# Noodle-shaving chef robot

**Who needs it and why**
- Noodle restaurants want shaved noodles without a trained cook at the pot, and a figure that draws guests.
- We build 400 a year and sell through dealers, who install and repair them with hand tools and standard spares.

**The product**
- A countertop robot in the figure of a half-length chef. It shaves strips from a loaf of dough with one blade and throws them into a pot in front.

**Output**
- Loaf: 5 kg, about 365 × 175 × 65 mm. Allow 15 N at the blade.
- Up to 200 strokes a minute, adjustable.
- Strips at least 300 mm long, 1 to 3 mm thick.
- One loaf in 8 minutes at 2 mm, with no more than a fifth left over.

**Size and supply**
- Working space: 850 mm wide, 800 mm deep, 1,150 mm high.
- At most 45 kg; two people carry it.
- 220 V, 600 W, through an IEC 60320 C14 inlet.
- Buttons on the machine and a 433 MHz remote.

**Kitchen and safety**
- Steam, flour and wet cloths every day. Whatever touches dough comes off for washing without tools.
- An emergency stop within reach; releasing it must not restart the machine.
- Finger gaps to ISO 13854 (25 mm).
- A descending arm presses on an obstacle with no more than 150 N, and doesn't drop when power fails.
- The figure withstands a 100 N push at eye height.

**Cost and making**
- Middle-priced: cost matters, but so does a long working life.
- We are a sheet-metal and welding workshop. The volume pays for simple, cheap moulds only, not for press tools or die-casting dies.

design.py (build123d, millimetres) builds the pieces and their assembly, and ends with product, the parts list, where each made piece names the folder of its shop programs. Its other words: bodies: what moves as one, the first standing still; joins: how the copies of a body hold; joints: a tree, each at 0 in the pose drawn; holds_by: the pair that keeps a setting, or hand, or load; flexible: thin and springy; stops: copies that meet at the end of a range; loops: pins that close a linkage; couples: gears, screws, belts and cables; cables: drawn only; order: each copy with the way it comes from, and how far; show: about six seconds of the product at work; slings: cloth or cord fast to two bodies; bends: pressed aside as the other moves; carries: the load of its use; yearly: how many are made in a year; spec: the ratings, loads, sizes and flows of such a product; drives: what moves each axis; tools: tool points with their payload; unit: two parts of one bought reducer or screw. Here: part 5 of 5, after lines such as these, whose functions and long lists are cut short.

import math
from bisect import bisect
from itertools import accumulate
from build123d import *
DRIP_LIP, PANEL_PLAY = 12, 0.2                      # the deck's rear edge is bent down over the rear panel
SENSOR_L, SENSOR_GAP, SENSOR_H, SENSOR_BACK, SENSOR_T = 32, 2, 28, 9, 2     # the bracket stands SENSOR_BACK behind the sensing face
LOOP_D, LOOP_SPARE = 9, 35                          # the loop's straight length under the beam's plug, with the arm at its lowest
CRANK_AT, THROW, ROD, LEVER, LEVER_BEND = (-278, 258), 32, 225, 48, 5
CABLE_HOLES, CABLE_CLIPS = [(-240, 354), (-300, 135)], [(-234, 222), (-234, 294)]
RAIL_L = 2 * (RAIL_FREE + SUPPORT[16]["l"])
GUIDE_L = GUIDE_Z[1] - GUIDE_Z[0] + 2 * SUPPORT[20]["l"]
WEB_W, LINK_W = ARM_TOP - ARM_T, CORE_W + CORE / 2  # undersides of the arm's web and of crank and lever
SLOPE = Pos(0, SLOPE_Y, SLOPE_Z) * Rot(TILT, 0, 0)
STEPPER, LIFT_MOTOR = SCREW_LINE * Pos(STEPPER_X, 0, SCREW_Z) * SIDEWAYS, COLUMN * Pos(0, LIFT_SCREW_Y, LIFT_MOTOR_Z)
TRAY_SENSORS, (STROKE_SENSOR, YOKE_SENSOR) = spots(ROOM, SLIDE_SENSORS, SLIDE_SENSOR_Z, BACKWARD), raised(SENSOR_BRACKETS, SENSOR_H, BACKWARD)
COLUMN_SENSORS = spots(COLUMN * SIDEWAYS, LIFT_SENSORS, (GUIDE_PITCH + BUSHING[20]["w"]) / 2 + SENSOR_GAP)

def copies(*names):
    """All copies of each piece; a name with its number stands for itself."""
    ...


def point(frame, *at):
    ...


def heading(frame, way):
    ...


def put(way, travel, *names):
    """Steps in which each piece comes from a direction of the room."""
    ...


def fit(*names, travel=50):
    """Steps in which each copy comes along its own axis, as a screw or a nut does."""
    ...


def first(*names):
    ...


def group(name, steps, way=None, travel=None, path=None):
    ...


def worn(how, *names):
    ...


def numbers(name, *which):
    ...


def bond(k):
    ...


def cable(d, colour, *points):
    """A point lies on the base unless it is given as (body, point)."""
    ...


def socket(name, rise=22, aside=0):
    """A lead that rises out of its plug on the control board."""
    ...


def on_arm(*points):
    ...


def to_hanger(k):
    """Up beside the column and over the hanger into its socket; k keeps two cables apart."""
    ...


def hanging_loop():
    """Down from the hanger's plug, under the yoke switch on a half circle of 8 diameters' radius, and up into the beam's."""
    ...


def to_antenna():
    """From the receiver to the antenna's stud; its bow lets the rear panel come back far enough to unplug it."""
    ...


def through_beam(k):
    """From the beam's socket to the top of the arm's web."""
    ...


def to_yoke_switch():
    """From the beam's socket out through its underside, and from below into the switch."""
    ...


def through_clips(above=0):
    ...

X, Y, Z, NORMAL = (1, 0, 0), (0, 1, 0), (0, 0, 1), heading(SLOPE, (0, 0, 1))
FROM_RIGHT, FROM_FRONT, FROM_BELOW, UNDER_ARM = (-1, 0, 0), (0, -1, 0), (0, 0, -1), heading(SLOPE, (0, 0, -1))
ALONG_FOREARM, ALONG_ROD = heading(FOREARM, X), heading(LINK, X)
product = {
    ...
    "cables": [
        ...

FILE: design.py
        cable(3.5, "black", *socket("slide limit 1"), (140, 345, 128), (40, 290, 104), (-96, 258, 92), (-113, 240, 86), point(TRAY_SENSORS[0], 0, 0, SENSOR_L)),
        cable(3.5, "black", *socket("slide limit 2", 14), (208, 360, 66), (209, 330, 52), (208, 280, 52), (203, 252, 72), (201, 238, 85), point(TRAY_SENSORS[1], 0, 0, SENSOR_L)),
        cable(5, "black", *socket("lift motor"), (48, 382, 98), (-16, 377, 96), (-49, 342, 105), point(LIFT_MOTOR, 8, 0, -148)),

        cable(4, "grey", *socket("encoder"), (66, 388, 110), (-34, 379, 106), (-65, 342, 108), point(LIFT_MOTOR, -8, 0, -148)),
        cable(3.5, "black", *socket("lift limit 1"), (70, 364, 140), (54, 358, 200), (54, 358, 340), (60, 356, 370), (65, 347, 386), point(COLUMN_SENSORS[0], 0, 0, SENSOR_L)),
        cable(3.5, "black", *socket("lift limit 2"), (70, 356, 132), (48, 357, 200), (48, 357, 340), (50, 357, 600), (60, 356, 631), (65, 347, 646), point(COLUMN_SENSORS[1], 0, 0, SENSOR_L)),
        # Cutter motor, stroke switch and yoke switch: to the hanger, round the plugged loop, and on in the arm, which is wired on the bench; the yoke switch is plugged in once it hangs
        cable(6.5, "black", *socket("cutter motor"), *to_hanger(-1.5)), cable(3.5, "black", *socket("arm switches"), *to_hanger(2.3)), cable(LOOP_D, "black", *hanging_loop()),
        cable(6.5, "black", *through_beam(-1.5),
              *on_arm((-238, 346, 53), (-229, 326, 54), *through_clips(), (-240, 184, 46), (-270, 160, 56), (-294, 142, 54), (*CABLE_HOLES[1], WEB_W + 1), (-301, 126, 16), (-299, 96, 4),
                      (CRANK_AT[0] - 3, 85, 4))),
        cable(3.5, "black", *through_beam(2.3), *on_arm((-236, 352, 56), (-227, 328, 61), *through_clips(7), (-240, 182, 53), (-274, 156, 64), (-308, 158, 66)),
              *[("arm", point(STROKE_SENSOR, 0, 0, SENSOR_L + out)) for out in (10, 0)]),
        cable(3.5, "black", *to_yoke_switch()),
        cable(1.8, "black", *to_antenna())],
    "order": [
        *first("End tube-1"), *put(Z, 40, "Side tube", "End tube-2", "Cross tube", "Gusset", "Drive pad", "End pad", "Column pad", "Stepper plate"),
        *group("floor", [*first("Bottom cover"), *bond(3)], FROM_BELOW, 30), *put(FROM_BELOW, 30, "Foot", "Floor screw"),
        *[step for k in (1, 2) for step in group(f"rail {k}", [
            *first(f"Rail-{k}"), *put(FROM_RIGHT, RAIL_L, *numbers("Rail bushing", 2 * k, 2 * k - 1), f"Rail buffer-{2 * k - 1}", f"Rail support-{2 * k - 1}"),
            *put(X, 40, f"Rail buffer-{2 * k}", f"Rail support-{2 * k}")], Z, 80)],
        *fit("Rail support screw"),
        *group("slide screw", [*first("Slide lead screw", "Slide nut"), *put(FROM_RIGHT, 200, "Slide nut block"), *fit("Slide flange screw", travel=30),
                               *put(FROM_RIGHT, 70, ["Slide bearing unit", "Slide bearing"], "Slide lock nut", "Slide coupling"), *put(X, 30, ["Tail bearing unit", "Tail bearing"])], Z, 80),
        *fit("Slide unit screw"), *put(FROM_RIGHT, 80, ["Stepper", "Stepper shaft"], "Stepper screw"),
        *group("slide", [*first("Slide plate"), *put(Z, 20, "Post"), *put(X, 60, "Post sleeve")], Z, 40), *fit("Slide screw"),
        *group("tray", [*first("Tray"), *put(FROM_BELOW, 20, "Standoff", "Tray nut", "Partition nut"), *fit("Grommet-5", travel=10),
                        *put(Y, 60, "Stepper driver"), *put(FROM_FRONT, 50, numbers("Proximity switch", 1, 2)), *fit(numbers("Sensor nut", 1, 2, 3, 4), travel=24),
                        *put(Z, 30, "Power supply", "Contactor", "Fuse holder", "Logic fuse"), *fit("Supply screw", "Driver screw", "Contactor screw", "Fuse holder screw"),
                        *group("control board", [*first("Control board"), *put(Z, 20, "Radio receiver"), *[step for k, part in ((1, "Cutter transistor"), (2, "Cutter diode")) for step in group(
                            f"heat sink {k}", [*first(f"Heat sink-{k}"), *put(Z, 40, f"Insulating pad-{k}", part),
                                               *fit(f"Insulating bush-{k}", f"Sink screw-{k}", f"Sink nut-{k}", travel=15)], Z, 45)]], Z, 40),
                        *fit("Board screw")], Z, 100), *fit("Tray screw", "Earth lug", "Earth washer", "Earth screw"),
        *group("column", [
            *first("Column foot"), *put(Z, 20, "Column", "Column cap"), *put(FROM_FRONT, 70, "Column brace", "Motor shelf"), *put(X, 30, "Cable hanger"),
            *fit("Bracket nut", "Grommet-1", "Arm socket-1", "Socket nut-1", travel=15),
            {"put": copies("Lift motor", "Lift motor shaft"), "path": [[0, 0, -45], [0, 90, 0]]}, *fit("Lift motor screw"), {"put": copies("Lift coupling"), "path": [[0, 0, 20], [0, -70, 0]]},
            *group("lift screw", [*first("Lift lead screw", "Lift nut"), *put(Z, 130, "Lift nut block"), *fit("Lift flange screw", "Yoke pad", travel=30),
                                  *put(FROM_BELOW, 70, ["Lift bearing unit", "Lift bearing"], "Lift lock nut")], path=[[0, 0, 20], [0, -80, 0]]), *fit("Lift unit screw"),
            *[step for k in (1, 2) for step in group(f"guide {k}", [
                *first(f"Guide shaft-{k}"), *put(FROM_BELOW, GUIDE_L, *numbers("Guide bushing", 2 * k, 2 * k - 1), f"Guide buffer-{2 * k - 1}", f"Guide support-{2 * k - 1}"),
                *put(Z, 40, f"Guide buffer-{2 * k}", f"Guide support-{2 * k}")], FROM_FRONT, 80)],
            *fit("Guide support screw", "Column nut"), *put(X, 50, numbers("Proximity switch", 4, 5), numbers("Sensor nut", 8, 10)), {"put": numbers("Sensor nut", 7, 9), "path": [[-7, 0, 0], [0, -60, 0]]},
            *group("carriage", [*first("Carriage"), *fit("Beam dowel", travel=20)], FROM_FRONT, 30), *fit("Carriage screw"),
            *group("yoke switch", [*first("Sensor bracket-2"), *fit("Proximity switch-6", numbers("Sensor nut", 11, 12))], FROM_FRONT, 60), *fit(numbers("Sensor bracket screw", 3, 4))], Z, 300), *fit("Column bolt"),
        *group("shell", [
            *first("Shell"), *put(Z, 30, "Pedestal half-1", "Pedestal half-2", "Legend tab", ["Red button", "Red cap"], ["Green button", "Green cap"]),
            *put(FROM_BELOW, 60, "Contact block", "Stop contact block-2"), *put(X, 40, "Stop plate", ["Stop button", "Mushroom"]), *put(FROM_RIGHT, 60, "Stop contact block-1"), *put(FROM_RIGHT, 20, "Mains duct"),
            *put(FROM_RIGHT, 30, "Handle stiffener-1"), *put(X, 30, "Handle stiffener-2"), *fit(["Handle plate", "Handle bail", "Handle grip"], "Handle screw", "Handle nut"),
            *group("switches", [*first("Switch plate"), *put(FROM_RIGHT, 30, "Speed potentiometer"), *fit("Potentiometer nut", "Speed knob", "Mains switch", "Rocker cap")], X, 40),
            *fit("Switch plate screw", "Switch plate nut", "Name plate", travel=25)], Z, 700), *fit("Wall screw"),
        # The shell's earth lead is nutted on through the open rear, and is undone there before the shell is lifted. The rear panel goes in low and is raised behind the drip lip
        *bond(1), *group("rear", [*first("Rear panel"), *fit("Clinch nut", "Deck gasket", "Mains inlet", "Inlet screw", "Inlet nut", "Antenna", "Antenna nut"), *put(FROM_FRONT, 30, "Inlet boot"), *bond(2)],
                         path=[[0, 0, -DRIP_LIP], [0, 60, 0]]), *fit("Rear screw", "Deck screw"), *put(Z, 250, "Splash sheet"),
        *[step for k in (1, 2) for step in group(f"torso bracket {k}", [*first(f"Torso bracket-{k}"), *fit(numbers("Torso nut", k, k + 2), travel=15)], Y, 60)], *fit("Torso bracket screw"),
        *group("arm", [
            *first("Arm channel"), *fit("Arm nut", travel=10), *put(X, 130, "Shoulder beam"), *put(UNDER_ARM, 70, "Elbow rib"), *put(NORMAL, 20, "Front guard", "Rear guard"),
            *put(X, 140, "Socket nut-2"), *fit("Arm socket-2", travel=15), *fit(numbers("Grommet", 2, 3, 4, 6), travel=10), *fit("Cable clip", "Clip screw"),
            *group("elbow", [*first("Elbow housing"), *put(UNDER_ARM, 90, ["Bearing inner ring-2", "Bearing outer ring-2"]),
                             *group("elbow shaft", [*first("Elbow shaft"), *put(NORMAL, 130, ["Bearing inner ring-1", "Bearing outer ring-1"], "Inner spacer")], UNDER_ARM, 130),
                             *put(UNDER_ARM, 20, "Wave washer", "Circlip")], UNDER_ARM, 130), *fit("Housing screw"),
            *put(UNDER_ARM, 130, ["Cutter motor", "Cutter motor shaft"]), *fit("Reducer screw", ["Crank spacer", "Lever spacer"], ["Crank key", "Lever key"], "Crank"),
            *group("forearm", [*first("Lever"), *put(UNDER_ARM, 20, "Forearm tube"), *put(ALONG_FOREARM, 70, "Clamp bar")], NORMAL, 60), *fit("End washer", "End screw", "Link spacer"),
            *group("stroke switch", [*first("Sensor bracket-1"), *fit("Proximity switch-3", numbers("Sensor nut", 5, 6))], NORMAL, 70), *fit(numbers("Sensor bracket screw", 1, 2)),
            *group("rod", [*first("Rod"), *put([-c for c in ALONG_ROD], 40, "Rod nut-1", ["Rod end-1", "Rod end ball-1"]), *put(ALONG_ROD, 40, "Rod nut-2", ["Rod end-2", "Rod end ball-2"])], NORMAL, 40),
            *fit("Link bolt"), *put(NORMAL, 110, "Arm cover"), *fit("Cover screw")],
            FROM_FRONT, 450), *fit("Beam bolt", travel=80), *fit("Loop plug", travel=20),
        *group("torso", [*first("Torso wrap"), *put(FROM_BELOW, 440, "Neck bar"), *put(X, 20, "Torso left side"), *put(FROM_RIGHT, 20, "Torso right side"), *fit("Neck plug", "Plug bolt", "Plug nut")], Z, 450),
        *fit("Torso screw", travel=15), *put(Z, 50, "Head"), *fit("Neck screw"),
        *group("hand", [*first("Hand"), *put([-c for c in ALONG_FOREARM], 40, "Hose clamp")], ALONG_FOREARM, 240),     # slackened, the clamp passes over the beads
        # The jacket is sewn complete. Unbuttoned, its right sleeve is drawn up over the arm and its body laid round the torso; it comes off the same way for washing and for service.
        *worn("opened", "Jacket", "Collar", "Left sleeve"), *worn("threaded", "Right sleeve", "Wrist elastic", "Oversleeve", "Arm elastic"), *put(FROM_FRONT, 20, "Jacket flap"),
        *fit("Pocket", "Pocket welt", "Jacket button", travel=20), *fit("Hat", travel=150),
        *group("cradle", [*first("Cradle"), *put(UNDER_ARM, 20, "Spine", "Cradle rib", "Spine cheek"), *fit("Peg screw", "Peg nut")], path=[[0, -65, 0], [300, 0, 0]]), *fit("Post bolt", "Post nut", travel=80),
        {"put": copies("Dough board"), "path": [heading(SLOPE, (0, 0, 14)), [300, 0, 0]]},
        *put(ALONG_FOREARM, 70, "Blade"), *fit("Blade screw", "Blade nut", "Blade knob"), *put(Z, 30, ["Remote", "Remote key"])],
    "show": [{"move": {"lift": -8, "traverse": 100}, "seconds": 0.8}, {"move": {"crank": 2160, "traverse": -75}, "seconds": 2, "steady": True},
             {"move": {"lift": -11, "traverse": 100}, "seconds": 1.3}, {"move": {"crank": 3240, "traverse": 0}, "seconds": 1, "steady": True}, {"move": {"lift": 55}, "seconds": 1.2}],
    "spec": {"grams": 36000, "volts": 220, "watts": 600}}
